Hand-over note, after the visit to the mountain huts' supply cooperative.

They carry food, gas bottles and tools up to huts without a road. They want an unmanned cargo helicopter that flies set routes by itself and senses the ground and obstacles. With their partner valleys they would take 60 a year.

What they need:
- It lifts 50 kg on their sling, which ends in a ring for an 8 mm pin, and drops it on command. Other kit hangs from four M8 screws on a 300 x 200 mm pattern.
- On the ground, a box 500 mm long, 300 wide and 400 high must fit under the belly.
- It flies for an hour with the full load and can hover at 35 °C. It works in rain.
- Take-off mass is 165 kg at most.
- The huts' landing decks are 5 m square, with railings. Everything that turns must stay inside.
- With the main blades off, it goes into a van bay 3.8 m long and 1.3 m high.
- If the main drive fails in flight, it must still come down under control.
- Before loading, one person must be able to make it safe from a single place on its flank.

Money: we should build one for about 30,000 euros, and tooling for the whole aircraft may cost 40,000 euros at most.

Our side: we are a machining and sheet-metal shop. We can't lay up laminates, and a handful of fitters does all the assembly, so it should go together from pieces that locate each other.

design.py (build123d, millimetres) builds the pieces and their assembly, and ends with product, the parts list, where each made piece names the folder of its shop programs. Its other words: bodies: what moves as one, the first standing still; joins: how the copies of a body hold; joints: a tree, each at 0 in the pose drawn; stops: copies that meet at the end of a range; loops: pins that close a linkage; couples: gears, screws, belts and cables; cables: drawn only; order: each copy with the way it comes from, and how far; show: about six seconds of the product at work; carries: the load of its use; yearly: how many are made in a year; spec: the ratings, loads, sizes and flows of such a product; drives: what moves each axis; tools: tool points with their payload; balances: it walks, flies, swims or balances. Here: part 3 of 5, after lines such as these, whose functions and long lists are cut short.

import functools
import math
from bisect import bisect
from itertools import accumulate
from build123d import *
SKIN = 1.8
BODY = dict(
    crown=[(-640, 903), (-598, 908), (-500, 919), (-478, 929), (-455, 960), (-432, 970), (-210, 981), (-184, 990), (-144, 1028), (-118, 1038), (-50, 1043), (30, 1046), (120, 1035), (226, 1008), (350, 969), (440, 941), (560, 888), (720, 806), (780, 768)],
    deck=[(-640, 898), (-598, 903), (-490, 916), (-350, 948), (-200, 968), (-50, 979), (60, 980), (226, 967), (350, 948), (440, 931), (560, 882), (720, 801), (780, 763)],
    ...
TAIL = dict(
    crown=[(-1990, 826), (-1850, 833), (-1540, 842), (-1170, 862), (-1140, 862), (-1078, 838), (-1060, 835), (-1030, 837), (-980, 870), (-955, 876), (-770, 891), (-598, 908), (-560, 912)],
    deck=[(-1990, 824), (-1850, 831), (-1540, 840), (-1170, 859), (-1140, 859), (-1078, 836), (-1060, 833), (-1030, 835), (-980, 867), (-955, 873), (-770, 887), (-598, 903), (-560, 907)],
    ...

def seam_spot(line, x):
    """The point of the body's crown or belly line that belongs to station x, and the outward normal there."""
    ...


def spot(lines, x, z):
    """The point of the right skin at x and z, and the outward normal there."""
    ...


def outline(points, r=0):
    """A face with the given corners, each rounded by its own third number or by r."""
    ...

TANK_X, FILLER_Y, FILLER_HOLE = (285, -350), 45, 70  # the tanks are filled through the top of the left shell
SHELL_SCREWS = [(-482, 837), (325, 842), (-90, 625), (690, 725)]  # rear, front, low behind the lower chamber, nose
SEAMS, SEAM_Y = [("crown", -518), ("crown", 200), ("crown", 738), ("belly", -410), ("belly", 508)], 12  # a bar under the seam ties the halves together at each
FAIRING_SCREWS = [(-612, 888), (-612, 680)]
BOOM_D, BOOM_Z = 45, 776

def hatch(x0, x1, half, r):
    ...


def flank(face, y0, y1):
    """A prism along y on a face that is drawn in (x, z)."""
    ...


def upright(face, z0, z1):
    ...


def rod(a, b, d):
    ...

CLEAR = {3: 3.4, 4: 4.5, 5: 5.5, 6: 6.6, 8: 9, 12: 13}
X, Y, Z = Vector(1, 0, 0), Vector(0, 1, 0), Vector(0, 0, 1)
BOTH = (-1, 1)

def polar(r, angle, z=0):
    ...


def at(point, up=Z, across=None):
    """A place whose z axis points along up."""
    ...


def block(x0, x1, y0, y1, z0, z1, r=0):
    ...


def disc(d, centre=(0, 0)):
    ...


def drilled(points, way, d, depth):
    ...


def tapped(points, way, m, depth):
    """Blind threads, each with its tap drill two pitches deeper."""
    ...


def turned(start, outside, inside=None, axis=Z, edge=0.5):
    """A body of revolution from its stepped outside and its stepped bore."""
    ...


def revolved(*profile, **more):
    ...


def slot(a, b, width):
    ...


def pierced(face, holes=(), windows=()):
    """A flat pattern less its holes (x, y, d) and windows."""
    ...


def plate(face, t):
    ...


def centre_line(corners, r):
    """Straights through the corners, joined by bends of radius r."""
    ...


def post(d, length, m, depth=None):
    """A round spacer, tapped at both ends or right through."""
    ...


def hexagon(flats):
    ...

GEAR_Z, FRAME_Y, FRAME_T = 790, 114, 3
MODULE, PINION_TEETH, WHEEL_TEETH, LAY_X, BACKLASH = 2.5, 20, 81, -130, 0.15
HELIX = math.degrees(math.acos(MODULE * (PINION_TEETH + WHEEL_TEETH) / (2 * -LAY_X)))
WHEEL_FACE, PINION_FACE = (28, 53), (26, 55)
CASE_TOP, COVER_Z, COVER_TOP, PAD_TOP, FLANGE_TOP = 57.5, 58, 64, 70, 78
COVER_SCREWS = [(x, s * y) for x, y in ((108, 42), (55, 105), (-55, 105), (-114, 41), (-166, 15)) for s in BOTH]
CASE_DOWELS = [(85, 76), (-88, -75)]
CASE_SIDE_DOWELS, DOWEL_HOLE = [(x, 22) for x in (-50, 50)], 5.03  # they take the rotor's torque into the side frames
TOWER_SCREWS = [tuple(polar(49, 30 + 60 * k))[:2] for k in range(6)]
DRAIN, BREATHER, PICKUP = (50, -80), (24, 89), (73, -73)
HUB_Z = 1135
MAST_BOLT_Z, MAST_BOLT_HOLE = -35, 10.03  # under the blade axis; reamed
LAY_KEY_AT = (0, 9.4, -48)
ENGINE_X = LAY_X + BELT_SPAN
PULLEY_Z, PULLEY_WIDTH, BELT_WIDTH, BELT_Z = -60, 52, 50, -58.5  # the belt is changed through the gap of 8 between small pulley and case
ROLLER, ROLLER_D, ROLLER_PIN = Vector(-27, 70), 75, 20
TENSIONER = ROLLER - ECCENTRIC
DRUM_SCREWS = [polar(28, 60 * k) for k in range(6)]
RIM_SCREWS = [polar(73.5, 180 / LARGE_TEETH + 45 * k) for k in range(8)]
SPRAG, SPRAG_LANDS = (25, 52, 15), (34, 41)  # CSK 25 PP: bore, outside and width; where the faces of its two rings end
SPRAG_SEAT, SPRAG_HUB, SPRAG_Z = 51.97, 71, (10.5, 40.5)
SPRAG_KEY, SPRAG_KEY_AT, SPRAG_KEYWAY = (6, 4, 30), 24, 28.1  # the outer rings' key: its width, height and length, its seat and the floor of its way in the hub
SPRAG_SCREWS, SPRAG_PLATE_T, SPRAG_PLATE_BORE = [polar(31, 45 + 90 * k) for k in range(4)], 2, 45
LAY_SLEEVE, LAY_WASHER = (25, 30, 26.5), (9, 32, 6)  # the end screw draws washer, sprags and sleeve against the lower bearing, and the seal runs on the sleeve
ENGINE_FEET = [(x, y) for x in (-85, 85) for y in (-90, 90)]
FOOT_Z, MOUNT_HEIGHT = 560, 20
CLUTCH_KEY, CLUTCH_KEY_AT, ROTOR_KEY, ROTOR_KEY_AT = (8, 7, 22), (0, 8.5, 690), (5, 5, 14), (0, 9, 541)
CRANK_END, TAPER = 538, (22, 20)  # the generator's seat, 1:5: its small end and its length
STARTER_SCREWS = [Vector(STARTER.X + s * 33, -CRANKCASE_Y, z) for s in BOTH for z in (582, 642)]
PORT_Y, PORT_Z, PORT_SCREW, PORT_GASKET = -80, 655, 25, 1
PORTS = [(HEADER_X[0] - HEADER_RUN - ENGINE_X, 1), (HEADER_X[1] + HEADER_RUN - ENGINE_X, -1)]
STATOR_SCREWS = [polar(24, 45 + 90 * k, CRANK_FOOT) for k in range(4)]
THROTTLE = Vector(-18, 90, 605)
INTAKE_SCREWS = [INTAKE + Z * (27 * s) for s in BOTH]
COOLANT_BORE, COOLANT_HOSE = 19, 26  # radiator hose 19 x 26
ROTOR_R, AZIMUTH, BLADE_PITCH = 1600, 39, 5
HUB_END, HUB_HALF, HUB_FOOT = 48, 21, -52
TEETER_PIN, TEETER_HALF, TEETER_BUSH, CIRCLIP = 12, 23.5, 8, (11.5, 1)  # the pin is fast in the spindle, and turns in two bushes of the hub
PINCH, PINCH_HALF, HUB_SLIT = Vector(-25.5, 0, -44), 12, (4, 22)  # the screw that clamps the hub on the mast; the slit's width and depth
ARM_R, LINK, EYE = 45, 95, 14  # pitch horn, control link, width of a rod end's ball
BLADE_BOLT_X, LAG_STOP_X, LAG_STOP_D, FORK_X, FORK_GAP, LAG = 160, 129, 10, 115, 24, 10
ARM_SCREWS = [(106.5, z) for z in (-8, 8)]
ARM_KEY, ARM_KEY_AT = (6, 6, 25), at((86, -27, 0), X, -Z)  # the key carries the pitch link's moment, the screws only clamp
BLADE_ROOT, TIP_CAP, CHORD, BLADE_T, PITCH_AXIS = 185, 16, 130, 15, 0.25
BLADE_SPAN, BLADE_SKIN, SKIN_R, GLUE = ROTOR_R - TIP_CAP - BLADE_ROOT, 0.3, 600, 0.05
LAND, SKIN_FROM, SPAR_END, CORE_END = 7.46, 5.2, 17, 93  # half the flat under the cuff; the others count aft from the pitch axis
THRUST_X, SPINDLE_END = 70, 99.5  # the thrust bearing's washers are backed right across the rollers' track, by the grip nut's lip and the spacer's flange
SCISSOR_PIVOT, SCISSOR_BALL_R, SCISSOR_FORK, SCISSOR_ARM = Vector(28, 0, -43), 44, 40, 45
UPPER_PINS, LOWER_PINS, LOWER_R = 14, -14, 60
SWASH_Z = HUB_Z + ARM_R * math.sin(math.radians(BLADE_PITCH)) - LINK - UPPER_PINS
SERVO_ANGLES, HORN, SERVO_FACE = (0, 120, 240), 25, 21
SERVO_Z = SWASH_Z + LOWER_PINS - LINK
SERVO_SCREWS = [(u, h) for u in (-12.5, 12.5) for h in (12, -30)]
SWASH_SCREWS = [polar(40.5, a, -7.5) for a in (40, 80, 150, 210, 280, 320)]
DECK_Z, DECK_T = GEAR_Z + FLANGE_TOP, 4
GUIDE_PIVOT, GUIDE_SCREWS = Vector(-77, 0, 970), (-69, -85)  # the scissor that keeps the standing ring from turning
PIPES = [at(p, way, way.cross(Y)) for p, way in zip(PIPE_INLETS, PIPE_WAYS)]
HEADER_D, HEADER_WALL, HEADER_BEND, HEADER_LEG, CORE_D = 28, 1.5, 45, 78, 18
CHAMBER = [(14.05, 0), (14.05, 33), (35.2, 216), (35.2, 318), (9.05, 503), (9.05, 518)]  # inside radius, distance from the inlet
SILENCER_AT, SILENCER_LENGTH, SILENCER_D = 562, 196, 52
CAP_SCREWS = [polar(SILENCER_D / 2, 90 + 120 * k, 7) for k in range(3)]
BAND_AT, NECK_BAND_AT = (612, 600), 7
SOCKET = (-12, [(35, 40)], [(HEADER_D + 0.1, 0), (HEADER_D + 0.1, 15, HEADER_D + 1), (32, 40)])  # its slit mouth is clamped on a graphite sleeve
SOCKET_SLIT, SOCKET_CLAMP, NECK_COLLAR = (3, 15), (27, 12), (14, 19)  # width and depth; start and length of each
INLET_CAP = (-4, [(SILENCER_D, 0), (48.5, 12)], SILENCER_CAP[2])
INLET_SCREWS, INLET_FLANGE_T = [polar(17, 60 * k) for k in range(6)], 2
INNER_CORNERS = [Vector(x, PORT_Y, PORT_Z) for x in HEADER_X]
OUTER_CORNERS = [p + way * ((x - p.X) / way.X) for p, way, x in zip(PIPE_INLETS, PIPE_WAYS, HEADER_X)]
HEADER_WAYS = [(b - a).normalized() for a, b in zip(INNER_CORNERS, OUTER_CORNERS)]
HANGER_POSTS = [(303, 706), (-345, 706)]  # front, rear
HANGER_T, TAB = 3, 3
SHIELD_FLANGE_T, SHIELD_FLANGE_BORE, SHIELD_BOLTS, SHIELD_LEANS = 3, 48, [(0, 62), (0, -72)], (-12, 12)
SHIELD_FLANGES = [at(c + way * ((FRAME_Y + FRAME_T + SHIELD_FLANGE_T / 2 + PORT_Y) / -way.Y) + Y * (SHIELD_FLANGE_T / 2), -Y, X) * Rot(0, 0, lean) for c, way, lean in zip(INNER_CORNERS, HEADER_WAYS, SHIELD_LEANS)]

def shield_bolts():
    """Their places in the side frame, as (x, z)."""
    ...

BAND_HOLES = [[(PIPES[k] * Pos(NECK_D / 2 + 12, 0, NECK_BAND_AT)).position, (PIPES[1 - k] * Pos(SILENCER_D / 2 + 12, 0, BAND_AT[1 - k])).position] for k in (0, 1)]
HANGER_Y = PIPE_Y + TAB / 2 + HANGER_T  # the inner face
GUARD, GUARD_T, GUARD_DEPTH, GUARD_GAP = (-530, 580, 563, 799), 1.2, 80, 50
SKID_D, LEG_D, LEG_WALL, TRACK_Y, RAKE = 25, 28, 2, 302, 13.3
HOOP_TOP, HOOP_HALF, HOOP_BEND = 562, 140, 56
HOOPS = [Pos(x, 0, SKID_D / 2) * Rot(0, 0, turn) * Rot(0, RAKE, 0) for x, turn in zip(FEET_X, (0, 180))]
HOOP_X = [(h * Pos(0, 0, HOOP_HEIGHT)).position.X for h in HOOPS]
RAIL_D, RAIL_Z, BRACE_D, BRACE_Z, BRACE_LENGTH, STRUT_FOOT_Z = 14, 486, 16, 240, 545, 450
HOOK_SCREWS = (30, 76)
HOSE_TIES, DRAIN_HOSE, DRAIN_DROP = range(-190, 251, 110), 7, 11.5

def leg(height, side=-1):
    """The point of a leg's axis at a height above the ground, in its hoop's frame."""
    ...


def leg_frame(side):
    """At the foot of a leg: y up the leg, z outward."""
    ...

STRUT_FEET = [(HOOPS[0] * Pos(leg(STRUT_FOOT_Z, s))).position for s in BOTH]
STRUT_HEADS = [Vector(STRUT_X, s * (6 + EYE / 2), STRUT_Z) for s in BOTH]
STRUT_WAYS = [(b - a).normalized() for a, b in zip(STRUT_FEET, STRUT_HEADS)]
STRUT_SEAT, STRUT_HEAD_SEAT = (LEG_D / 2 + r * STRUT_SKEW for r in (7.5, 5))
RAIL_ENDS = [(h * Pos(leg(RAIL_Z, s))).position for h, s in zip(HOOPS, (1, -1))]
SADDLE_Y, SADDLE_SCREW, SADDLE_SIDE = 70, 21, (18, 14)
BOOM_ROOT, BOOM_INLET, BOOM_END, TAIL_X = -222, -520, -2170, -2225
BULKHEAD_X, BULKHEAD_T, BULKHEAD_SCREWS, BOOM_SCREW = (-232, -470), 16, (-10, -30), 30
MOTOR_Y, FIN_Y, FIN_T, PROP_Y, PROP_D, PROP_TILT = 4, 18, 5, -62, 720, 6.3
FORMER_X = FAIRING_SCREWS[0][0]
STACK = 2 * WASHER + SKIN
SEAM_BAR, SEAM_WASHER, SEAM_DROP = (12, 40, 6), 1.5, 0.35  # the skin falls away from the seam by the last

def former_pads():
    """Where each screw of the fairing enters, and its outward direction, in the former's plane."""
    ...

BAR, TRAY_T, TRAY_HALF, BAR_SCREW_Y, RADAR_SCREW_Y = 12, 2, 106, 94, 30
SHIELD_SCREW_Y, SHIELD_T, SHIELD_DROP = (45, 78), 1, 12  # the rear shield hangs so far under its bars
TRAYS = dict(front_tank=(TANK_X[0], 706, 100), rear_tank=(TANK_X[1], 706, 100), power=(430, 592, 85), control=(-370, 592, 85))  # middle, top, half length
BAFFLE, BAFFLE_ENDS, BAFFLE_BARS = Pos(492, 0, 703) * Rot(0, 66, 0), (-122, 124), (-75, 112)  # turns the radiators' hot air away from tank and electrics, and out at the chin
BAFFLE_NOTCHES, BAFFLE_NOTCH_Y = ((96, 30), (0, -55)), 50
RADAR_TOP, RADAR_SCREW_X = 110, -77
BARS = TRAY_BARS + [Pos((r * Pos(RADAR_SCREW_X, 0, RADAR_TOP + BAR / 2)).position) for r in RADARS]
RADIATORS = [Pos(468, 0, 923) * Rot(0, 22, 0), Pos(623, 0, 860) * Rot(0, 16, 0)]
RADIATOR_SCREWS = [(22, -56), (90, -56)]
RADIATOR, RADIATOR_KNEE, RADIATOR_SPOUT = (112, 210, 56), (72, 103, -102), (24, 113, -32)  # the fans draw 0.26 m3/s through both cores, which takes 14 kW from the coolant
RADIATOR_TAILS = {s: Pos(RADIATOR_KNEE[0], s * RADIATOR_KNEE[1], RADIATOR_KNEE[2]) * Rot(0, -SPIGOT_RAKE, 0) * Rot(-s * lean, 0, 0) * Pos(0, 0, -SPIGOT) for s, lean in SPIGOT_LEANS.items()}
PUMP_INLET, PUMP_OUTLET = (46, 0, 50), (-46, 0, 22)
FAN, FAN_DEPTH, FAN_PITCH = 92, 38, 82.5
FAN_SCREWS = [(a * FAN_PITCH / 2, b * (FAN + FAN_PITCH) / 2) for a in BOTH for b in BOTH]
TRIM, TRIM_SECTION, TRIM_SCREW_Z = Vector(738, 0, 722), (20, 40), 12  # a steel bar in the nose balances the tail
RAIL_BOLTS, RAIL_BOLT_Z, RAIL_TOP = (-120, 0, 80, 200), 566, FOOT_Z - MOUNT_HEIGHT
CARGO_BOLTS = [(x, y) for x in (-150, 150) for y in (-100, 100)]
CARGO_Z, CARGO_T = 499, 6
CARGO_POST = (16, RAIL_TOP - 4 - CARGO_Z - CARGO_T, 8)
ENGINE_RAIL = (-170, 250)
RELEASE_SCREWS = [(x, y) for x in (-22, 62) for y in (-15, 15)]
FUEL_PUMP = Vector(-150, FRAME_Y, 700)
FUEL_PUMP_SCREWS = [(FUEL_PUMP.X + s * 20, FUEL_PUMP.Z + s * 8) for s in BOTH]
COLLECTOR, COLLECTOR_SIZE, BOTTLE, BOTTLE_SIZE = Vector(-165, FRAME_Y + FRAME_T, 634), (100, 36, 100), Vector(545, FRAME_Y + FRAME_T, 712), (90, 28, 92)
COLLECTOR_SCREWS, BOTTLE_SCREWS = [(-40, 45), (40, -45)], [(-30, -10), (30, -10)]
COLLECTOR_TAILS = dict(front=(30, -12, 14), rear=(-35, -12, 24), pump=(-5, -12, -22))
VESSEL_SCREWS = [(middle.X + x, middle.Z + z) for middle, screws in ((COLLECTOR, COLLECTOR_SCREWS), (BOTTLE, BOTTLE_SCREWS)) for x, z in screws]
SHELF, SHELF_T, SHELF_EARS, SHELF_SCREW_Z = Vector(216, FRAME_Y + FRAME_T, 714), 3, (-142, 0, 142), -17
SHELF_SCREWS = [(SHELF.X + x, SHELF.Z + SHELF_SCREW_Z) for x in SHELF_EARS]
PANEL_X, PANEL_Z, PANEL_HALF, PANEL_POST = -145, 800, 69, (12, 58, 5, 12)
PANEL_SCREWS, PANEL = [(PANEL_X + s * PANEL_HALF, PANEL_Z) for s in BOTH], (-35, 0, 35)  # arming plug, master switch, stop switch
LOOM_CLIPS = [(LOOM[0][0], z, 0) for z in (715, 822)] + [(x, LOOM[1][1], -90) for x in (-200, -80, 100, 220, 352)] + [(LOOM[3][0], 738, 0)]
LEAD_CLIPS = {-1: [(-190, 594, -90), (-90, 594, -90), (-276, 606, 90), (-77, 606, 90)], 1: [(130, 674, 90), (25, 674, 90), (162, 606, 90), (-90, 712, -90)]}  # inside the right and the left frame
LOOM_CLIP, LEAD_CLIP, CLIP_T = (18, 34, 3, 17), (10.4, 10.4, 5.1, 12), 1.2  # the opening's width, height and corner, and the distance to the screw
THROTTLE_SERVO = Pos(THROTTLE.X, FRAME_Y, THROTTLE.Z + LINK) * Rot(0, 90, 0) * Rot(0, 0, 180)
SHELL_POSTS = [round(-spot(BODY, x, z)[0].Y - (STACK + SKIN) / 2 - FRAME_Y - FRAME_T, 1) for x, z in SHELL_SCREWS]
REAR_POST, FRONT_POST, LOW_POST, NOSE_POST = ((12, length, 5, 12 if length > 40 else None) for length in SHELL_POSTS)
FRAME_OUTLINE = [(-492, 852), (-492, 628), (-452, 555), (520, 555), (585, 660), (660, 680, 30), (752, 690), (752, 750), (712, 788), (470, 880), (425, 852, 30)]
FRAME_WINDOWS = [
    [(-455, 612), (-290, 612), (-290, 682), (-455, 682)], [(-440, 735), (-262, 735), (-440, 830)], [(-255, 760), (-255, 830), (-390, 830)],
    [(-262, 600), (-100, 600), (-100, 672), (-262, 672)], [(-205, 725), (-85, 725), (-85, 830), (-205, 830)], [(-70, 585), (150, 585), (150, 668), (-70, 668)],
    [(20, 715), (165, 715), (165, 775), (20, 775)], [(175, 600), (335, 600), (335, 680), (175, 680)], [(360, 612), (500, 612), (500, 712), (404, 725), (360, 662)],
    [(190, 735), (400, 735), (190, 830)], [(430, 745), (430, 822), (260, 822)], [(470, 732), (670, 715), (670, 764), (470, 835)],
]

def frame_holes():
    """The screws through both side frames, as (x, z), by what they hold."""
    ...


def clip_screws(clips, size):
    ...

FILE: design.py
def side_frame_pattern():
    holes = [(*p, CLEAR[6]) for group in frame_holes().values() for p in group] + [(x, z, CLEAR[6]) for x, z in HANGER_POSTS]
    holes += [(*p, CLEAR[4]) for p in FUEL_PUMP_SCREWS + VESSEL_SCREWS + clip_screws(LOOM_CLIPS, LOOM_CLIP) + clip_screws(LEAD_CLIPS[-1] + LEAD_CLIPS[1], LEAD_CLIP)]
    holes += [(*p, CLEAR[5]) for p in SHELL_SCREWS + SHELF_SCREWS + PANEL_SCREWS + shield_bolts()] + [((p := (THROTTLE_SERVO * Pos(u, 0, h)).position).X, p.Z, CLEAR[4]) for u, h in SERVO_SCREWS]
    notches = [slot((x, HOOP_TOP - 1), (x, 500), 34) for x in HOOP_X] + [slot((THROTTLE.X, THROTTLE.Z + LINK), (THROTTLE.X - HORN, THROTTLE.Z + LINK), 14.6)]
    return pierced(outline(FRAME_OUTLINE, 10), holes, [outline(w, 9) for w in FRAME_WINDOWS] + notches)


def make_side_frame():
    with BuildPart() as part:
        extrude(side_frame_pattern(), FRAME_T, dir=Z)
        drilled([(x, GEAR_Z + z, 0) for x, z in CASE_SIDE_DOWELS], Z, DOWEL_HOLE, FRAME_T)
    return part.part


def cable_clip(width, height, r, reach):
    """It lies on z = 0 with its cables along y, and its screw on +x."""
    with BuildPart() as part:
        add(flank(outline([(-width / 2 - CLIP_T, 0), (width / 2 + CLIP_T, 0), (width / 2 + CLIP_T, height + 2 * CLIP_T), (-width / 2 - CLIP_T, height + 2 * CLIP_T)], r + CLIP_T), -5, 5))
        add(upright(outline([(0, -5, 0), (reach + 5, -5, 4.5), (reach + 5, 5, 4.5), (0, 5, 0)]), 0, 2))
        add(flank(outline([(-width / 2, CLIP_T), (width / 2, CLIP_T), (width / 2, height + CLIP_T), (-width / 2, height + CLIP_T)], r), -5, 5), mode=Mode.SUBTRACT)
        drilled([X * reach], Z, CLEAR[4], 2)
    return part.part


def make_cross_bar():
    with BuildPart() as part:
        Box(BAR, 2 * FRAME_Y, BAR)
        for s in BOTH:
            tapped([Y * (s * FRAME_Y)], -Y * s, 6, 12.5)
        drilled([(0, s * BAR_SCREW_Y, -BAR / 2) for s in BOTH], Z, 5, BAR)
        drilled([(0, s * RADAR_SCREW_Y, -BAR / 2) for s in BOTH], Z, CLEAR[5], BAR)
        drilled([(0, s * y, -BAR / 2) for s in BOTH for y in SHIELD_SCREW_Y], Z, 4, BAR)
    return part.part


def make_trim_weight():
    with BuildPart() as part:
        Box(TRIM_SECTION[0], 2 * FRAME_Y, TRIM_SECTION[1])
        for side in BOTH:
            tapped([(0, side * FRAME_Y, s * TRIM_SCREW_Z) for s in BOTH], -Y * side, 6, 12.5)
    return part.part


def engine_rail_section(side):
    """An angle 45 x 40 x 4 with its corner on the x axis."""
    return [(-side * y, z) for y, z in ((0, 0), (45, 0), (45, 4), (4, 4), (4, 40), (0, 40))]


def engine_rail(side):
    with BuildPart() as part:
        extrude(Plane.YZ.offset(ENGINE_RAIL[0]) * outline(engine_rail_section(side)), ENGINE_RAIL[1] - ENGINE_RAIL[0], dir=X)
        drilled([(x, 0, RAIL_BOLT_Z - RAIL_TOP + 4) for x in RAIL_BOLTS], -Y * side, 8.7, 4)
        drilled([(x, y - side * FRAME_Y, 0) for x, y in CARGO_BOLTS + [(x + ENGINE_X, y) for x, y in ENGINE_FEET] if y * side > 0], Z, CLEAR[8], 4)
    return part.part


def make_left_engine_rail():
    return engine_rail(1)


def make_right_engine_rail():
    return engine_rail(-1)


def cargo_plate_pattern():
    """Hangs on the cargo mount: four M8 on 300 x 200."""
    half = [(166, 116, 12), (128, 116, 12), (0, 42, 60), (-128, 116, 12), (-166, 116, 12), (-166, 82, 12), (-72, 0, 30)]
    return pierced(outline(half + [(-x, -y, r) for x, y, r in half]), [(*p, CLEAR[8]) for p in CARGO_BOLTS] + [(*p, CLEAR[5]) for p in RELEASE_SCREWS], [outline([(-8, -18), (8, -18), (8, 18), (-8, 18)], 4)])


def make_cargo_plate():
    return plate(cargo_plate_pattern(), CARGO_T)


def make_cargo_post():
    return post(*CARGO_POST)


def make_release():
    with BuildPart() as part:
        add(block(-30, 70, -22, 22, 0, 20, 5))
        add(block(-7, 7, -17, 17, 0, 18), mode=Mode.SUBTRACT)
        drilled([(-17, 0, 8)], X, 8, 70)
        drilled(RELEASE_SCREWS, Z, 5, 10)
    return part.part


def tray_pattern(name, holes=(), windows=()):
    half = TRAYS[name][2]
    return pierced(outline([(-half, -TRAY_HALF), (half, -TRAY_HALF), (half, TRAY_HALF), (-half, TRAY_HALF)], 4), [(a * (half - 12), b * BAR_SCREW_Y, CLEAR[5]) for a in BOTH for b in BOTH] + list(holes), windows)


UNITS = {  # tray, middle, size
    "Generator controller": ("power", (0, -68), (116, 56, 32)),
    "Converter": ("power", (0, -6), (110, 50, 26)),
    "Contactor": ("power", (38, 58), (52, 68, 26)),
    "Coolant pump": ("power", (-36, 62), (56, 54, 62)),
    "Tail controller": ("control", (0, -72), (110, 50, 26)),
    "Flight computer": ("control", (0, 68), (116, 64, 40)),
}
BOARD, BOARD_POST = (80, 74), 10
BOARDS_AT = [(42, -5.5), (-42, -5.5)]  # 24 V servo board, 12 V engine board
BOARD_PLUGS, BOARD_INLET = [(31, y) for y in range(-30, 31, 12)], (-32, 12)
BOARD_HOLES = [(a * 12, b * 33) for a in BOTH for b in BOTH]
BOARD_SCREWS = [(x + u, y + v) for x, y in BOARDS_AT for u, v in BOARD_HOLES]
BATTERY, BATTERY_X, BATTERY_Y, STRAP, BATTERY_STRAPS = (158, 50, 105), (-81, 81), 27, (20, 1.5), (-40, 40)  # they stand on the shelf, out of the radiators' air


def unit_screws(name):
    length, width, _ = UNITS[name][2]
    return [(s * (length / 2 - 8), s * (width / 2 - 8)) for s in BOTH]


def unit_holes(tray):
    return [(x + u, y + v, CLEAR[4]) for name, (on, (x, y), _) in UNITS.items() if on == tray for u, v in unit_screws(name)]


def tray_patterns():
    return dict(
        tank=tray_pattern("front_tank", [(OUTLET_X, s * OUTLET_Y, 22) for s in BOTH]),
        power=tray_pattern("power", unit_holes("power")),
        control=tray_pattern("control", unit_holes("control") + [(*p, CLEAR[3]) for p in BOARD_SCREWS]),
    )


def make_tank_tray():
    return plate(tray_patterns()["tank"], TRAY_T)


def make_power_tray():
    return plate(tray_patterns()["power"], TRAY_T)


def make_control_tray():
    return plate(tray_patterns()["control"], TRAY_T)


def shelf_pattern():
    """The flat base, with y out from the frame, and one ear, with y up from where its bend ends."""
    half, drop = BATTERY_X[1] + BATTERY[0] / 2, SHELF_SCREW_Z + 2 * SHELF_T
    base = outline([(-half, 2 * SHELF_T, 2), (half, 2 * SHELF_T, 2), (half, BATTERY_Y + BATTERY[1] / 2, 4), (-half, BATTERY_Y + BATTERY[1] / 2, 4)])
    return base, pierced(outline([(-9, 0, 0), (-9, drop - 11, 3), (9, drop - 11, 3), (9, 0, 0)]), [(0, drop, CLEAR[5])])


def make_battery_tray():
    """Its top is z = 0, and three ears hang against the frame at y = 0."""
    (base, ear), centre = shelf_pattern(), (2 * SHELF_T, -2 * SHELF_T)
    bend = (disc(4 * SHELF_T, centre) - disc(2 * SHELF_T, centre)) & outline([(-1, centre[1]), centre, (centre[0], 1), (-1, 1)])
    with BuildPart() as part:
        extrude(base, SHELF_T, dir=-Z)
        for x in SHELF_EARS:
            add([Solid.extrude(Plane.YZ.offset(x - 9) * bend.face(), X * 18), Pos(x, 0, centre[1]) * flank(ear, 0, SHELF_T)])
    return part.part


def baffle_pattern():
    """Two coolant hoses and the radar's lead pass the notches in its left edge."""
    (top, foot), notch = BAFFLE_ENDS, [p for a, b in BAFFLE_NOTCHES for p in ((a, TRAY_HALF), (a, BAFFLE_NOTCH_Y), (b, BAFFLE_NOTCH_Y), (b, TRAY_HALF))]
    return pierced(outline([(top, -TRAY_HALF), (foot, -TRAY_HALF), (foot, TRAY_HALF), *notch, (top, TRAY_HALF)], 6), [(x, s * BAR_SCREW_Y, CLEAR[5]) for x in BAFFLE_BARS for s in BOTH])


def make_air_baffle():
    return plate(baffle_pattern(), TRAY_T)


def shield_screws():
    return [(s * (TRAYS["front_tank"][2] - 12), -y) for s in BOTH for y in SHIELD_SCREW_Y]


def shield_pattern():
    """Bright sheet between a header and the tank above it."""
    return pierced(outline([(-96, -98), (150, -98), (150, -30), (-96, -30)], 6), [(*p, CLEAR[4]) for p in shield_screws()])


def make_heat_shield():
    return plate(shield_pattern(), SHIELD_T)


def make_shield_spacer():
    with BuildPart() as part:
        extrude(hexagon(7), SHIELD_DROP)
        add(rod(Z * SHIELD_DROP, Z * (SHIELD_DROP + 8), 4))
        drilled([(0, 0, 0)], Z, 4, 9)
    return part.part


def panel_pattern():
    return pierced(hatch(-PANEL_HALF - 9, PANEL_HALF + 9, 27, 6), [(s * PANEL_HALF, 0, CLEAR[5]) for s in BOTH] + [(x, 0, 12.2) for x in PANEL])


def make_switch_panel():
    return plate(panel_pattern(), TRAY_T)


def make_panel_post():
    return post(*PANEL_POST)


def finned_unit(name):
    """An electronics case with cooling ribs on top and a socket at each end."""
    length, width, height = UNITS[name][2]
    with BuildPart() as part:
        add(block(-length / 2, length / 2, -width / 2, width / 2, 0, height, 4))
        add([block(-length, length, y - 1.5, y + 1.5, height - 5, height) for y in range(-18, 19, 6)], mode=Mode.SUBTRACT)
        add(block(-length / 2 - 5, length / 2 + 5, 6 - width / 2, width / 2 - 6, 7, 19))
        drilled(unit_screws(name), Z, 4, 8)
    return part.part


def make_coolant_pump():
    length, width, height = UNITS["Coolant pump"][2]
    with BuildPart() as part:
        add([block(-length / 2, length / 2, -width / 2, width / 2, 0, 10, 4), turned(10, [(width - 2, height)], edge=2)])
        add([rod(Z * tip[2], tip, COOLANT_BORE) for tip in (PUMP_INLET, PUMP_OUTLET)])
        drilled(unit_screws("Coolant pump"), Z, 4, 8)
    return part.part


def make_contactor():
    """The batteries' terminals stand on its left, the bus's on its right."""
    length, width, height = UNITS["Contactor"][2]
    with BuildPart() as part:
        add([block(-length / 2, length / 2, -width / 2, width / 2, 0, height, 5), *(block(-18, 18, y - 7, y + 7, height, height + 4, 3) for y in (-24, 24))])
        drilled(unit_screws("Contactor"), Z, 4, 8)
    return part.part


def vessel(size, screws, tails):
    """Against the frame at y = 0. A tail is (its tip, the way that it points)."""
    with BuildPart() as part:
        add(flank(hatch(-size[0] / 2, size[0] / 2, size[2] / 2, 5), 0, size[1]))
        add([rod(tip, Vector(tip) - way * 13, 6) for tip, way in tails])
        drilled([(x, 0, z) for x, z in screws], Y, 4, 8)
    return part.part

BOTTLE_TAILS = [((-25, 12, 54), Z), ((25, 12, 54), Z), ((-53, 14, 36), -X)]  # upper radiator, lower radiator, drain
COLLECTOR_VENT = ((-30, 24, 58), Z)


def make_overflow_bottle():
    return vessel(BOTTLE_SIZE, BOTTLE_SCREWS, BOTTLE_TAILS)


def make_collector():
    """Both tanks drain into it through check valves, so that neither runs into the other and the pump draws no air."""
    return vessel(COLLECTOR_SIZE, COLLECTOR_SCREWS, [(tip, -Y) for tip in COLLECTOR_TAILS.values()] + [COLLECTOR_VENT])


def make_fuel_pump():
    """Against the frame at y = 0, with its inlet aft and its outlet forward."""
    with BuildPart() as part:
        add([flank(hatch(-28, 28, 16, 4), -10, 0), rod((-26, -20, 0), (26, -20, 0), 28), rod((-36, -20, 0), (36, -20, 0), 6)])
        drilled([(x - FUEL_PUMP.X, 0, z - FUEL_PUMP.Z) for x, z in FUEL_PUMP_SCREWS], -Y, 4, 8)
    return part.part


def panel_part(knob):
    """Clips into a 12 mm hole of a panel whose back is z = 0, with its knob toward -z."""
    return revolved(-18, [(knob, -8), (16, -TRAY_T), (12, 0), (16, 24)], edge=0.6)


def bare_board():
    return plate(pierced(hatch(-BOARD[0] / 2, BOARD[0] / 2, BOARD[1] / 2, 0), [(*p, 3.2) for p in BOARD_HOLES]), 1.6)


def make_servo_board():
    return bare_board()


def make_engine_board():
    return bare_board()


def make_board_post():
    with BuildPart() as part:
        extrude(hexagon(5.5), BOARD_POST)
        Hole(1.5)
    return part.part


def make_battery():
    with BuildPart() as part:
        add(block(-BATTERY[0] / 2, BATTERY[0] / 2, -BATTERY[1] / 2, BATTERY[1] / 2, 0, BATTERY[2], 3))
        add(block(56, 70, -12, 12, BATTERY[2], BATTERY[2] + 12, 2))
    return part.part


def strap(half, height, r, under=TRAY_T):
    """A webbing loop round x, from under a tray to the top of what it holds."""
    width, t = STRAP
    loop = lambda more: outline([(-half - more, -under - more, more), (half + more, -under - more, more), (half + more, height + more, r + more), (-half - more, height + more, r + more)])
    with BuildPart() as part:
        extrude(Plane.YZ * (loop(t) - loop(0)), width / 2, both=True)
    return part.part


TANK_WALL, TANK_R, TANK_HALF, PAD = 3, 18, 106, 4
TANKS = dict(front_tank=(-148, 150, 210), rear_tank=(-106, 104, 182))  # rear end, front end, height
FILLER_D, OUTLET_D, OUTLET_X, OUTLET_Y, TANK_STRAPS = 40, 12.5, -66, 58, (-40, 40)  # the rear outlets lie behind the header's bend
OUTLETS = dict(front_tank=[OUTLET_Y], rear_tank=[OUTLET_Y, -OUTLET_Y])  # the boom's tunnel parts the rear tank into two legs


def tank_form(name, inset):
    x0, x1, height = TANKS[name]
    half, r = TANK_HALF - inset, TANK_R - inset
    section = [(-half, inset), (half, inset), (half, height - inset), (-half, height - inset)]
    if name == "rear_tank":
        wide, high = 29 + inset, BOOM_Z - TRAYS[name][1] - PAD + 28 + inset
        section[1:1] = [(-wide, inset, r), (-wide, high, 24 + inset), (wide, high, 24 + inset), (wide, inset, r)]
    with BuildPart() as part:
        extrude(Plane.YZ.offset(x0 + inset) * outline(section, r), x1 - x0 - 2 * inset, dir=X)
        fillet([e for f in part.faces().filter_by(Plane.YZ) for e in f.edges()], 12 - inset)
    return part.part


def tank(name):
    with BuildPart() as part:
        add(tank_form(name, 0))
        add(tank_form(name, TANK_WALL), mode=Mode.SUBTRACT)
        drilled([(0, FILLER_Y, TANKS[name][2])], -Z, FILLER_D, 6)
        drilled([(OUTLET_X, y, 0) for y in OUTLETS[name]], Z, OUTLET_D, 6)
    return part.part


def pad_pattern():
    return pierced(hatch(-82, 82, TANK_HALF, 5), [(OUTLET_X, s * OUTLET_Y, 22) for s in BOTH])


def make_tank_pad():
    return plate(pad_pattern(), PAD)


def make_filler_cap():
    with BuildPart() as part:
        add(turned(-6, [(FILLER_D, 0), (54, 4), (42, 28), (48, 42), (6, 52)], [(32, 38), (2, 52)], edge=1))
        add([block(-3, 3, s * 5, s * 22, 42, 52, 2) for s in BOTH])  # wings, to turn it by
    return part.part


def tank_fitting(*ways):
    with BuildPart() as part:
        add([turned(-28, [(14, -18), (18, 0), (OUTLET_D, 6)]), *(rod(Z * -24, Z * -24 + way * 20, 6) for way in ways)])
    return part.part


def make_front_tank():
    return tank("front_tank")


def make_rear_tank():
    return tank("rear_tank")


def make_radiator():
    """Its top face is z = 0, with its rear edge on x = 0. The pressure cap and its spout are on the left tank."""
    (length, width, depth), (x, y, z), spout = RADIATOR, RADIATOR_KNEE, Vector(RADIATOR_SPOUT)
    screws = [(length / 2 + u, v, -depth) for u, v in FAN_SCREWS]
    with BuildPart() as part:
        add([flank(outline([(0, 0), (length, 0), (length, -depth), (0, -depth)], 3), -width / 2, width / 2), block(-3, length + 3, -width / 2 - 3, width / 2 + 3, -4, 0, 4)])
        add([block(8 + 6.1 * k, 12.5 + 6.1 * k, -90, 90, -depth, 0) for k in range(16)], mode=Mode.SUBTRACT)
        add([rod(p, Vector(p) + Z * 12, 10) for p in screws] + [rod(spout, spout - Y * 10, 5), Pos(14, 97) * turned(-2, [(20, 4)], edge=1)])
        for s in BOTH:
            tail = centre_line([root := (x, s * y, -depth), (x, s * y, z), RADIATOR_TAILS[s].position], 12)
            add([block(12, 100, s * 100, s * FRAME_Y, -63, -49), Solid.sweep(disc(COOLANT_BORE, root), tail)])
            drilled([(u, s * FRAME_Y, h) for u, h in RADIATOR_SCREWS], -Y * s, 6, 14)
        drilled(screws, Z, 4, 9)
    return part.part


def make_fans():
    """Two fans in one frame, hanging from z = 0."""
    with BuildPart() as part:
        add(block(-FAN / 2, FAN / 2, -FAN, FAN, -FAN_DEPTH, 0, 5))
        drilled([Y * (s * FAN / 2) for s in BOTH], -Z, FAN - 4, FAN_DEPTH)
        for s in BOTH:
            add([Pos(0, s * FAN / 2) * Rot(0, 0, 72 * k) * Pos(0, 0, -16) * Rot(40, 0, 0) * block(15, 41, -14, 14, -0.8, 0.8) for k in range(5)])
            add([Pos(0, s * FAN / 2) * Rot(0, 0, 45 * k) * block(-FAN / 2 + 1, FAN / 2 - 1, -1, 1, -FAN_DEPTH, 3 - FAN_DEPTH) for k in range(4)])
            add(rod((0, s * FAN / 2, -FAN_DEPTH), (0, s * FAN / 2, -3), 44))
        drilled(FAN_SCREWS, -Z, CLEAR[4], FAN_DEPTH)
    return part.part


def make_radar():
    """Its face looks along +x and down, from the lower front corner."""
    with BuildPart() as part:
        add(flank(outline([(0, 0), (36, 92), (-8, RADAR_TOP), (-86, RADAR_TOP), (-86, 24), (-58, -3)], 4), -55, 55))
        drilled([(RADAR_SCREW_X, s * RADAR_SCREW_Y, RADAR_TOP) for s in BOTH], -Z, 5, 12)
    return part.part


def make_front_shell_post():
    return post(*FRONT_POST)


def make_rear_shell_post():
    return post(*REAR_POST)


def make_low_shell_post():
    return post(*LOW_POST)


def make_nose_post():
    return post(*NOSE_POST)


# ---- Where each copy sits
GEAR, ENGINE, SWASH = Pos(0, 0, GEAR_Z), Pos(ENGINE_X, 0, 0), Pos(0, 0, SWASH_Z)
SHAFT, HUB, TURNING = (place * Rot(0, 0, AZIMUTH) for place in (GEAR, Pos(0, 0, HUB_Z), SWASH))
ENDS = [HUB * Rot(0, 0, a) for a in (0, 180)]
GRIPS = [end * Rot(-BLADE_PITCH, 0, 0) for end in ENDS]
MESH = -((AZIMUTH + 90 - 180) % (360 / WHEEL_TEETH)) * WHEEL_TEETH / PINION_TEETH - 180 / PINION_TEETH + (WHEEL_FACE[0] - PINION_FACE[0]) * math.degrees(2 * math.sin(math.radians(HELIX)) / (MODULE * PINION_TEETH))
LAY = GEAR * Pos(LAY_X, 0, 0) * Rot(0, 0, MESH)
SMALL = ENGINE * GEAR * Pos(0, 0, PULLEY_Z)
LARGE = LAY * Pos(0, 0, PULLEY_Z)
LAY_END = LARGE * at(Z * SPRAG_Z[0], -Z)
SPRAG_PLATES = [LARGE * Pos(0, 0, SPRAG_Z[0]) * Rot(180, 0, 0), LARGE * Pos(0, 0, SPRAG_Z[1])]
SERVOS = [Rot(0, 0, a) * Pos(LOWER_R + HORN, SERVO_FACE, SERVO_Z) for a in SERVO_ANGLES]
HORNS = SERVOS + [THROTTLE_SERVO * Rot(0, -90, 0)]
MOTOR = at((TAIL_X, MOTOR_Y, BOOM_Z), -Y, X)
SADDLES = [at((x, s * SADDLE_Y, HOOP_TOP), Y * s, X * -s) for x in HOOP_X for s in BOTH]
BULKHEADS = [at((x - BULKHEAD_T / 2, 0, BOOM_Z), X, Y) for x in BULKHEAD_X]
FORMER = at((FORMER_X, 0, BOOM_Z), X, Y)
TRAY = {name: Pos(x, 0, z) for name, (x, z, _) in TRAYS.items()}
TANK = [TRAY[name] * Pos(0, 0, PAD) for name in TANKS]
UNIT = {name: TRAY[on] * Pos(*middle) for name, (on, middle, _) in UNITS.items()}
FANS = [r * Pos(RADIATOR[0] / 2, 0, -RADIATOR[2]) for r in RADIATORS]
SHIELDS = [TRAY[name] * Pos(0, 0, -TRAY_T - BAR - drop - SHIELD_T) for name, drop in zip(TANKS, (0, SHIELD_DROP))]
BATTERIES = [Pos(SHELF + (x, BATTERY_Y, 0)) for x in BATTERY_X]
PANEL_BACK = at((PANEL_X, FRAME_Y + FRAME_T + PANEL_POST[1], PANEL_Z), -Y, X)
FLANGES = [at((x + ENGINE_X, PORT_Y, PORT_Z), X * side, Z) for x, side in PORTS]
SOCKETS = [at(c + way * HEADER_LEG, way, -Z - way * way.dot(-Z)) for c, way in zip(INNER_CORNERS, HEADER_WAYS)]
CAPS = [pipe * end for pipe in PIPES for end in (Pos(0, 0, SILENCER_AT), Pos(0, 0, SILENCER_AT + SILENCER_LENGTH) * Rot(0, 180, 0))]
STRUTS = [at(foot + way * (STRUT_SEAT + 10), way) for foot, way in zip(STRUT_FEET, STRUT_WAYS)]
FRONT_LEGS = [HOOPS[1] * leg_frame(s) for s in BOTH]
BRACE = HOOPS[0] * Pos(-(LEG_D + BRACE_D) / 2, 0, leg(BRACE_Z).Z)
SEAM_BARS = [at(p - n * (SEAM_DROP + SKIN + SEAM_WASHER), n, n.cross(-Y)) for p, n in (seam_spot(*s) for s in SEAMS)]
SEAM_SCREWS = [bar * Pos(0, s * SEAM_Y, 0) for s in BOTH for bar in SEAM_BARS]
# Each screw of the skin, with z outward from the end of its post, and the skin's normal there. Those in the nose are white
POST_ENDS = [[(at((x, s * (FRAME_Y + FRAME_T + length), z), Y * s), Vector(n.X, -s * n.Y, n.Z)) for (x, z), length in zip(SHELL_SCREWS, SHELL_POSTS) for n in [spot(BODY, x, z)[1]]] for s in BOTH]
SKIN_SCREWS, NOSE_SCREWS = [end_ for side in POST_ENDS for end_ in side[:-1]], [side[-1] for side in POST_ENDS]
SKIN_SCREWS += [(FORMER * at(end, way), Vector(n.X, s * n.Y, n.Z)) for k, s in enumerate((1, -1)) for (end, way), n in zip(former_pads()[k::2], (spot(TAIL, *p)[1] for p in FAIRING_SCREWS))]
OUTSIDE = FRAME_Y + FRAME_T


def skin_washers(screws):
    """The inner washers of the screws, then the outer ones."""
    return [at(seat_.position + up * z, up * s, (normal - up * normal.dot(up)) * s) for z, s in ((0, 1), (STACK, -1)) for seat_, normal in screws for up in [seat_.z_axis.direction]]


def scissor(pivot, ball, side):
    """The places of a scissor's two arms in the xz plane, with its knee to one side."""
    reach = ball - pivot
    knee = pivot + reach.normalized().rotate(Axis.Y, side * math.degrees(math.acos((SCISSOR_FORK**2 + reach.length**2 - SCISSOR_ARM**2) / (2 * SCISSOR_FORK * reach.length)))) * SCISSOR_FORK
    return [at(a, (b - a).cross(Y), b - a) for a, b in ((pivot, knee), (knee, ball))]


SCISSOR_BALLS = [TURNING * at((SCISSOR_BALL_R, 0, UPPER_PINS), -Y), SWASH * at((-LOWER_R, 0, LOWER_PINS), -Y)]
SCISSORS = [[HUB * arm for arm in scissor(SCISSOR_PIVOT, Vector(SCISSOR_BALL_R, 0, SWASH_Z + UPPER_PINS - HUB_Z), -1)], scissor(GUIDE_PIVOT, SCISSOR_BALLS[1].position, -1)]

# Balls of the control links, lower then upper (the throttle's upper then lower), each with z toward the head of its screw: three servos, throttle, two blades
BALLS = [horn * at((-HORN, -SERVO_FACE, 0), -Y) for horn in HORNS]
BALLS = [(BALLS[k], SWASH * at(polar(LOWER_R, a, LOWER_PINS), polar(1, a))) for k, a in enumerate(SERVO_ANGLES)] + [(BALLS[3], Pos(0, 0, -LINK) * BALLS[3])]
BALLS += [(TURNING * Rot(0, 0, a) * at((0, -ARM_R, UPPER_PINS), -Y), grip * at((0, -ARM_R, 0), -Y)) for a, grip in zip((0, 180), GRIPS)]
EYES = [(ball, other.position) for pair in BALLS for ball, other in (pair, pair[::-1])] + [(ball, arms[1].position) for ball, arms in zip(SCISSOR_BALLS, SCISSORS)] + [(at(head, Y), foot) for head, foot in zip(STRUT_HEADS, STRUT_FEET)]


def eye(ball, toward):
    """A rod end on its ball, with its shank toward a point."""
    way, pin = (toward - ball.position).normalized(), ball.z_axis.direction
    return at(ball.position, pin - way * pin.dot(way), way)


def along(places, x):
    return [place * at(X * x, X) for place in places]


def on(place, points, z=0, up=Z):
    return [place * at(Vector(p) + Z * z, up) for p in points]


def through_frames(points, y=OUTSIDE, sides=BOTH, way=1):
    return [at((x, s * y, z), Y * (s * way)) for s in sides for x, z in points]


def clips_at(clips, y, up):
    return [at((x, y, z), up, polar(1, angle).rotate(Axis.X, 90)) for x, z, angle in clips]


LOOM_CLIPPED = clips_at(LOOM_CLIPS, OUTSIDE, Y)
LEAD_CLIPPED = [p for s in BOTH for p in clips_at(LEAD_CLIPS[s], s * FRAME_Y, Y * -s)]
CLIP_SCREWS = [p * Pos(LOOM_CLIP[3], 0, 0) for p in LOOM_CLIPPED] + [p * Pos(LEAD_CLIP[3], 0, 0) for p in LEAD_CLIPPED]
PLACES = {
    "Right shell": [Pos()],
    "Left shell": [Pos()],
    "Right fairing": [Pos()],
    "Left fairing": [Pos()],
    "Skin washer": skin_washers(SKIN_SCREWS),
    "Skin screw": [seat_ * Pos(0, 0, STACK) for seat_, _ in SKIN_SCREWS],
    "Nose washer": skin_washers(NOSE_SCREWS),
    "Nose screw": [seat_ * Pos(0, 0, STACK) for seat_, _ in NOSE_SCREWS],
    "Seam bar": SEAM_BARS,
    "Seam washer": [p * Pos(0, 0, z) for z in (0, SEAM_WASHER + SKIN) for p in SEAM_SCREWS],
    "Seam screw": [p * Pos(0, 0, 2 * SEAM_WASHER + SKIN) for p in SEAM_SCREWS],
    "Rear shell post": through_frames(SHELL_SCREWS[:1]),
    "Front shell post": through_frames(SHELL_SCREWS[1:2]),
    "Low shell post": through_frames(SHELL_SCREWS[2:3]),
    "Nose post": through_frames(SHELL_SCREWS[3:]),
    "Post screw": through_frames(SHELL_SCREWS, FRAME_Y, way=-1),
    "Former": [FORMER],
    "Boom sleeve": [at((-1968, 0, BOOM_Z), X)],
    "Rear hoop": HOOPS[:1],
    "Front hoop": HOOPS[1:],
    "Skid": [Pos(0, s * TRACK_Y, SKID_D / 2) for s in BOTH],
    "Rail": [Pos(RAIL_ENDS[0]), Pos(RAIL_ENDS[1].X, -RAIL_ENDS[1].Y, RAIL_Z) * Rot(0, 0, 180)],
    "Hose tie": [at((x, -RAIL_ENDS[0].Y, RAIL_Z), X, Y) for x in HOSE_TIES],
    "Brace": [BRACE],
    "Brace plug": [BRACE * at(Y * s * BRACE_LENGTH / 2, Y * s) for s in BOTH],
    "Brace screw": [BRACE * at((LEG_D + BRACE_D / 2, leg(BRACE_Z, s).Y, 0), X) for s in BOTH],
    "Brace nut": [BRACE * at((-BRACE_D / 2, leg(BRACE_Z, s).Y, 0), -X) for s in BOTH],
    "Hook": [FRONT_LEGS[0] * Pos(0, 0, LEG_D / 2 + 3) * Rot(0, 180, 0), FRONT_LEGS[1] * Pos(0, 0, LEG_D / 2)],
    "Hook screw": [f * Pos(0, h, LEG_D / 2 + 3) for f in FRONT_LEGS for h in HOOK_SCREWS],
    "Hook nut": [f * at((0, h, -LEG_D / 2), -Z) for f in FRONT_LEGS for h in HOOK_SCREWS],
    "Saddle": SADDLES,
    "Saddle cap": SADDLES,
    "Saddle screw": [p * at((s * SADDLE_SCREW, -14, 10), -Y) for p in SADDLES for s in BOTH],
    "Side frame": [at((0, y, 0), -Y, X) for y in (-FRAME_Y, OUTSIDE)],
    "Frame screw": through_frames([p for group in frame_holes().values() for p in group]),
    "Cross bar": BARS,
    "Trim weight": [Pos(TRIM)],
    "Loom clip": LOOM_CLIPPED,
    "Lead clip": LEAD_CLIPPED,
    "Clip screw": [p * Pos(0, 0, 2) for p in CLIP_SCREWS],
    "Clip nut": [p * at(Z * -FRAME_T, -Z) for p in CLIP_SCREWS],
    "Right engine rail": [Pos(0, -FRAME_Y, RAIL_TOP - 4)],
    "Left engine rail": [Pos(0, FRAME_Y, RAIL_TOP - 4)],
    "Clinch nut": through_frames([(x, RAIL_BOLT_Z) for x in RAIL_BOLTS], FRAME_Y - 4, way=-1),
    "Cargo post": on(Pos(), CARGO_BOLTS, CARGO_Z + CARGO_T),
    "Cargo plate": [Pos(0, 0, CARGO_Z)],
    "Cargo top screw": on(Pos(), CARGO_BOLTS, RAIL_TOP),
    "Cargo screw": on(Pos(), CARGO_BOLTS, CARGO_Z, -Z),
    "Release": [Pos(0, 0, CARGO_Z + CARGO_T)],
    "Release bolt": [at((-16.9, 0, CARGO_Z + CARGO_T + 8), X)],
    "Release screw": on(Pos(), RELEASE_SCREWS, CARGO_Z, -Z),
    "Gear case": [GEAR],
    "Gasket": [GEAR * Pos(0, 0, CASE_TOP)],
    "Gear cover": [GEAR],
    "Case dowel": on(GEAR, CASE_DOWELS, CASE_TOP - 7.5) + [GEAR * p for p in through_frames(CASE_SIDE_DOWELS, OUTSIDE, way=-1)],
    "Cover screw": on(GEAR, COVER_SCREWS, COVER_TOP),
    "Tower": [GEAR],
    "Tower sleeve": [GEAR],
    "Tower screw": on(GEAR, TOWER_SCREWS, FLANGE_TOP + DECK_T),
    "Mast": [SHAFT],
    "Wheel": [SHAFT * Rot(0, 0, 90)],
    "Mast key": [SHAFT * Pos(0, 14, 25)],
    "Foot bearing inner": [GEAR * Pos(0, 0, 5)],
    "Foot bearing outer": [GEAR * Pos(0, 0, 5)],
    "Lift bearing inner": [GEAR * Pos(0, 0, z) for z in (139, 156)],
    "Lift bearing outer": [GEAR * Pos(0, 0, z) for z in (139, 156)],
    "Mast nut": [SHAFT * Pos(0, 0, 173)],
    "Lip seal": [GEAR * at(Z * 190, -Z, X)],  # the mast's lip faces out against the rain, above the fillet
    "Lay seal": [GEAR * Pos(LAY_X, 0, 0)],
    "Layshaft": [LAY],
    "Lay bearing inner": [LAY * Pos(0, 0, z) for z in (7, 59)],
    "Lay bearing outer": [LAY * Pos(0, 0, z) for z in (7, 59)],
    "Lay key": [LAY * Pos(LAY_KEY_AT)],
    "Lay sleeve": [LARGE * Pos(0, 0, SPRAG_Z[1])],
    "Lay washer": [LAY_END],
    "Sprag": [LARGE * Pos(0, 0, SPRAG_Z[0] + SPRAG[2] * k) for k in (0, 1)],
    "Large pulley": [LARGE],
    "Sprag key": [LARGE * Pos(SPRAG_KEY_AT, 0, SPRAG_Z[0])],
    "Sprag plate": SPRAG_PLATES,
    "Sprag screw": [p for plate_ in SPRAG_PLATES for p in on(plate_, SPRAG_SCREWS, SPRAG_PLATE_T)],
    "End washer": [ENGINE * at(Z * (CRANK_END - 0.5), -Z), ENGINE * Pos(0, 0, 727.5)],
    "End screw": [LAY_END * Pos(0, 0, LAY_WASHER[2]), ENGINE * at(Z * (CRANK_END - 3.5), -Z), ENGINE * Pos(0, 0, 730.5)],
    "Drain plug": on(GEAR, [DRAIN], 0, -Z),
    "Breather": on(GEAR, [BREATHER], COVER_TOP),
    "Mast pickup": on(GEAR, [PICKUP], COVER_TOP),
    "Belt": [GEAR * Pos(LAY_X, 0, BELT_Z)],
    "Tensioner hub": [GEAR * Pos(TENSIONER)],
    "Tensioner roller": [GEAR * Pos(ROLLER) * Pos(0, 0, BELT_Z)],
    "Tensioner screw": on(GEAR, [TENSIONER], BELT_Z - 4.1, -Z),
    "Engine": [ENGINE],
    "Crankshaft": [ENGINE],
    "Clutch key": [ENGINE * Pos(CLUTCH_KEY_AT)],
    "Generator key": [ENGINE * Pos(ROTOR_KEY_AT)],
    "Generator stator": [ENGINE],
    "Generator rotor": [ENGINE],
    "Stator screw": on(ENGINE, STATOR_SCREWS, -8, -Z),
    "Starter": [ENGINE],
    "Starter screw": on(ENGINE, [p - Y * 8 for p in STARTER_SCREWS], 0, -Y),
    "Clutch shoes": [ENGINE],
    "Clutch drum": [ENGINE],
    "Small pulley": [SMALL],
    "Drum screw": on(SMALL, DRUM_SCREWS, 8),
    "Belt flange": [LARGE * Pos(0, 0, PULLEY_WIDTH)],
    "Flange screw": on(LARGE, RIM_SCREWS, PULLEY_WIDTH + 1.5),
    "Engine post": on(ENGINE, ENGINE_FEET, RAIL_TOP),
    "Mount screw": on(ENGINE, ENGINE_FEET, RAIL_TOP - 4, -Z),
    "Foot screw": on(ENGINE, ENGINE_FEET, FOOT_Z + 8),
    "Throttle body": [Pos(THROTTLE)],
    "Throttle shaft": [Pos(THROTTLE)],
    "Intake screw": on(ENGINE, [p - X * 5 for p in INTAKE_SCREWS], 0, -X),
    "Port flange": FLANGES,
    "Port gasket": [f * Pos(0, 0, -PORT_GASKET) for f in FLANGES],
    "Port screw": [f * Pos(s * PORT_SCREW, 0, 4) for f in FLANGES for s in BOTH],
    "Inner header": [at(f.position, f.z_axis.direction, way) for f, way in zip(FLANGES, HEADER_WAYS)],
    "Header socket": SOCKETS,
    "Header seal": [s * Pos(0, 0, SOCKET[2][1][1]) for s in SOCKETS],
    "Socket clamp": [s * Pos(0, 0, SOCKET_CLAMP[0]) for s in SOCKETS],
    "Header wrap": [at(f.position, f.z_axis.direction, way) for f, way in zip(FLANGES, HEADER_WAYS)],
    "Front header shield": SOCKETS[:1],
    "Rear header shield": SOCKETS[1:],
    "Shield flange": SHIELD_FLANGES,
    "Shield bolt": through_frames(shield_bolts(), FRAME_Y, [-1], -1),
    "Shield nut": through_frames(shield_bolts(), OUTSIDE + SHIELD_FLANGE_T, [-1]),
    "Upper header": [Pos(OUTER_CORNERS[0])],
    "Lower header": [Pos(OUTER_CORNERS[1])],
    "Chamber half": [pipe * Rot(0, 0, a) for pipe in PIPES for a in (0, 180)],
    "Neck collar": [pipe * Pos(0, 0, NECK_COLLAR[0]) for pipe in PIPES],
    "Core tube": [pipe * Pos(0, 0, CHAMBER[-2][1]) for pipe in PIPES],
    "Silencer cap": CAPS[1::2],
    "Inlet cap": CAPS[::2],
    "Inlet flange": [cap * Pos(0, 0, INLET_CAP[0] - INLET_FLANGE_T) for cap in CAPS[::2]],
    "Inlet screw": [p for cap in CAPS[::2] for p in on(cap, INLET_SCREWS, INLET_CAP[0] - INLET_FLANGE_T, -Z)],
    "Silencer sleeve": CAPS[::2],
    "Packing": [cap * Pos(0, 0, 12.5) for cap in CAPS[::2]],
    "Cap screw": [cap * at(p, (p.X, p.Y, 0)) for cap in CAPS for p in CAP_SCREWS],
    "Outlet": [pipe * Pos(0, 0, SILENCER_AT + SILENCER_LENGTH + 0.5) * Rot(0, 0, a) for pipe, a in zip(PIPES, (96, 76))],
    "Silencer band": [pipe * Pos(0, 0, z) for pipe, z in zip(PIPES, BAND_AT)],
    "Neck band": [pipe * Pos(0, 0, NECK_BAND_AT) for pipe in PIPES],
    "Front hanger": [at((0, HANGER_Y, 0), -Y, X)],
    "Rear hanger": [at((0, HANGER_Y, 0), -Y, X)],

    "Hanger post": through_frames(HANGER_POSTS, sides=[-1]),
    "Hanger root screw": through_frames(HANGER_POSTS, FRAME_Y, [-1], -1),
    "Guard post": through_frames(HANGER_POSTS, HANGER_T - HANGER_Y + GUARD_GAP, [-1], -1),
    "Band screw": [at(p - Y * TAB / 2, -Y) for pair in BAND_HOLES for p in pair],
    "Band nut": [at(p + Y * (TAB / 2 + HANGER_T), Y) for pair in BAND_HOLES for p in pair],
    "Exhaust guard": [at((0, HANGER_Y - HANGER_T - GUARD_GAP, 0), -Y, X)],
    "Guard screw": through_frames(HANGER_POSTS, HANGER_T - HANGER_Y + GUARD_GAP + GUARD_T, [-1]),
    "Servo deck": [Pos(0, 0, DECK_Z)],
    "Servo": SERVOS + [THROTTLE_SERVO],
    "Servo horn": HORNS,
    "Servo screw": [s * at((u, -t, h), -Y) for s, t in zip(SERVOS + [THROTTLE_SERVO], [DECK_T] * 3 + [FRAME_T]) for u, h in SERVO_SCREWS],
    "Link": [at(a.position + (way := (b.position - a.position).normalized()) * 20, way) for a, b in BALLS],
    "Rod end": [eye(*e) for e in EYES],
    "Rod ball": [ball for ball, _ in EYES],
    "Horn screw": [EYES[k][0] * Pos(0, 0, EYE / 2) for k in (0, 2, 4, 6, 7)],
    "Ball screw": [EYES[k][0] * Pos(0, 0, EYE / 2) for k in (1, 3, 5, 8, 9, 10, 11, 12, 13)],
    "Swash ball": [TURNING],
    "Swash seat": [TURNING],
    "Turning ring": [TURNING],
    "Standing ring": [SWASH],
    "Swash bearing inner": [SWASH * Pos(0, 0, -16.5)],
    "Swash bearing outer": [SWASH * Pos(0, 0, -16.5)],
    "Spiral ring": [TURNING * Pos(0, 0, -17.3)],
    "Retainer": [SWASH * Pos(0, 0, -7.5)],
    "Retainer screw": on(SWASH, SWASH_SCREWS, 1.5),
    "Guide post": [Pos()],
    "Guide screw": on(Pos(), [(x, 0) for x in GUIDE_SCREWS], DECK_Z, -Z),
    "Scissor fork": [arms[0] for arms in SCISSORS],
    "Scissor arm": [arms[1] for arms in SCISSORS],
    "Scissor pin": [arm * at(Y * -11, Y) for arms in SCISSORS for arm in arms],
    "Hub": [HUB],
    "Mast bolt": [HUB * at((0, -HUB_HALF, MAST_BOLT_Z), -Y)],
    "Mast bolt nut": [HUB * at((0, HUB_HALF, MAST_BOLT_Z), Y)],
    "Pinch screw": [HUB * at(PINCH - Y * PINCH_HALF, -Y)],
    "Teeter pin": [HUB * at((0, 0, 0), Y)],
    "Teeter bush": [HUB * at(way * (TEETER_HALF - TEETER_BUSH), way) for way in (-Y, Y)],
    "Teeter circlip": [HUB * at(way * (TEETER_HALF + 0.1), way) for way in (-Y, Y)],
    "Damper": along(ENDS, HUB_END - 10),
    "Spindle": [HUB],
    "Shim": along(ENDS, HUB_END),
    "Grip bearing inner": along(ENDS, 50),
    "Grip bearing outer": along(ENDS, 50),
    "Needle bearing": along(GRIPS, THRUST_X + 13.35),
    "Thrust race": along(ENDS, THRUST_X),
    "Thrust washer": along(ENDS, THRUST_X + 7.25),
    "Spindle spacer": ENDS,
    "Spindle washer": along(ENDS, SPINDLE_END),
    "Spindle bolt": along(ENDS, SPINDLE_END + 3),
    "Grip nut": GRIPS,
    "Grip": GRIPS,
    "Pitch arm": GRIPS,
    "Arm key": [g * ARM_KEY_AT for g in GRIPS],
    "Arm screw": [g * at((x, -31, z), -Y) for g in GRIPS for x, z in ARM_SCREWS],
    "Blade bolt": [g * Pos(BLADE_BOLT_X, 0, 21) for g in GRIPS],
    "Blade nut": [g * at((BLADE_BOLT_X, 0, -21), -Z) for g in GRIPS],
    "Lag bolt": [g * Pos(LAG_STOP_X, 0, 21) for g in GRIPS],
    "Lag nut": [g * at((LAG_STOP_X, 0, -21), -Z) for g in GRIPS],
    "Lag sleeve": [g * Pos(LAG_STOP_X, 0, -FORK_GAP / 2) for g in GRIPS],
    "Cuff": GRIPS,
    "Lag bush": [g * Pos(BLADE_BOLT_X, 0, -10) for g in GRIPS],
    "Blade": GRIPS,
    "Blade core": GRIPS,
    "Blade skin": [g * Pos(BLADE_ROOT + BLADE_SPAN / 2, SKIN_FROM, 0) * Rot(0, a, 0) * Pos(0, 0, -LAND) for g in GRIPS for a in (0, 180)],
    "Tip cap": [g * Pos(ROTOR_R - TIP_CAP, 0, 0) for g in GRIPS],
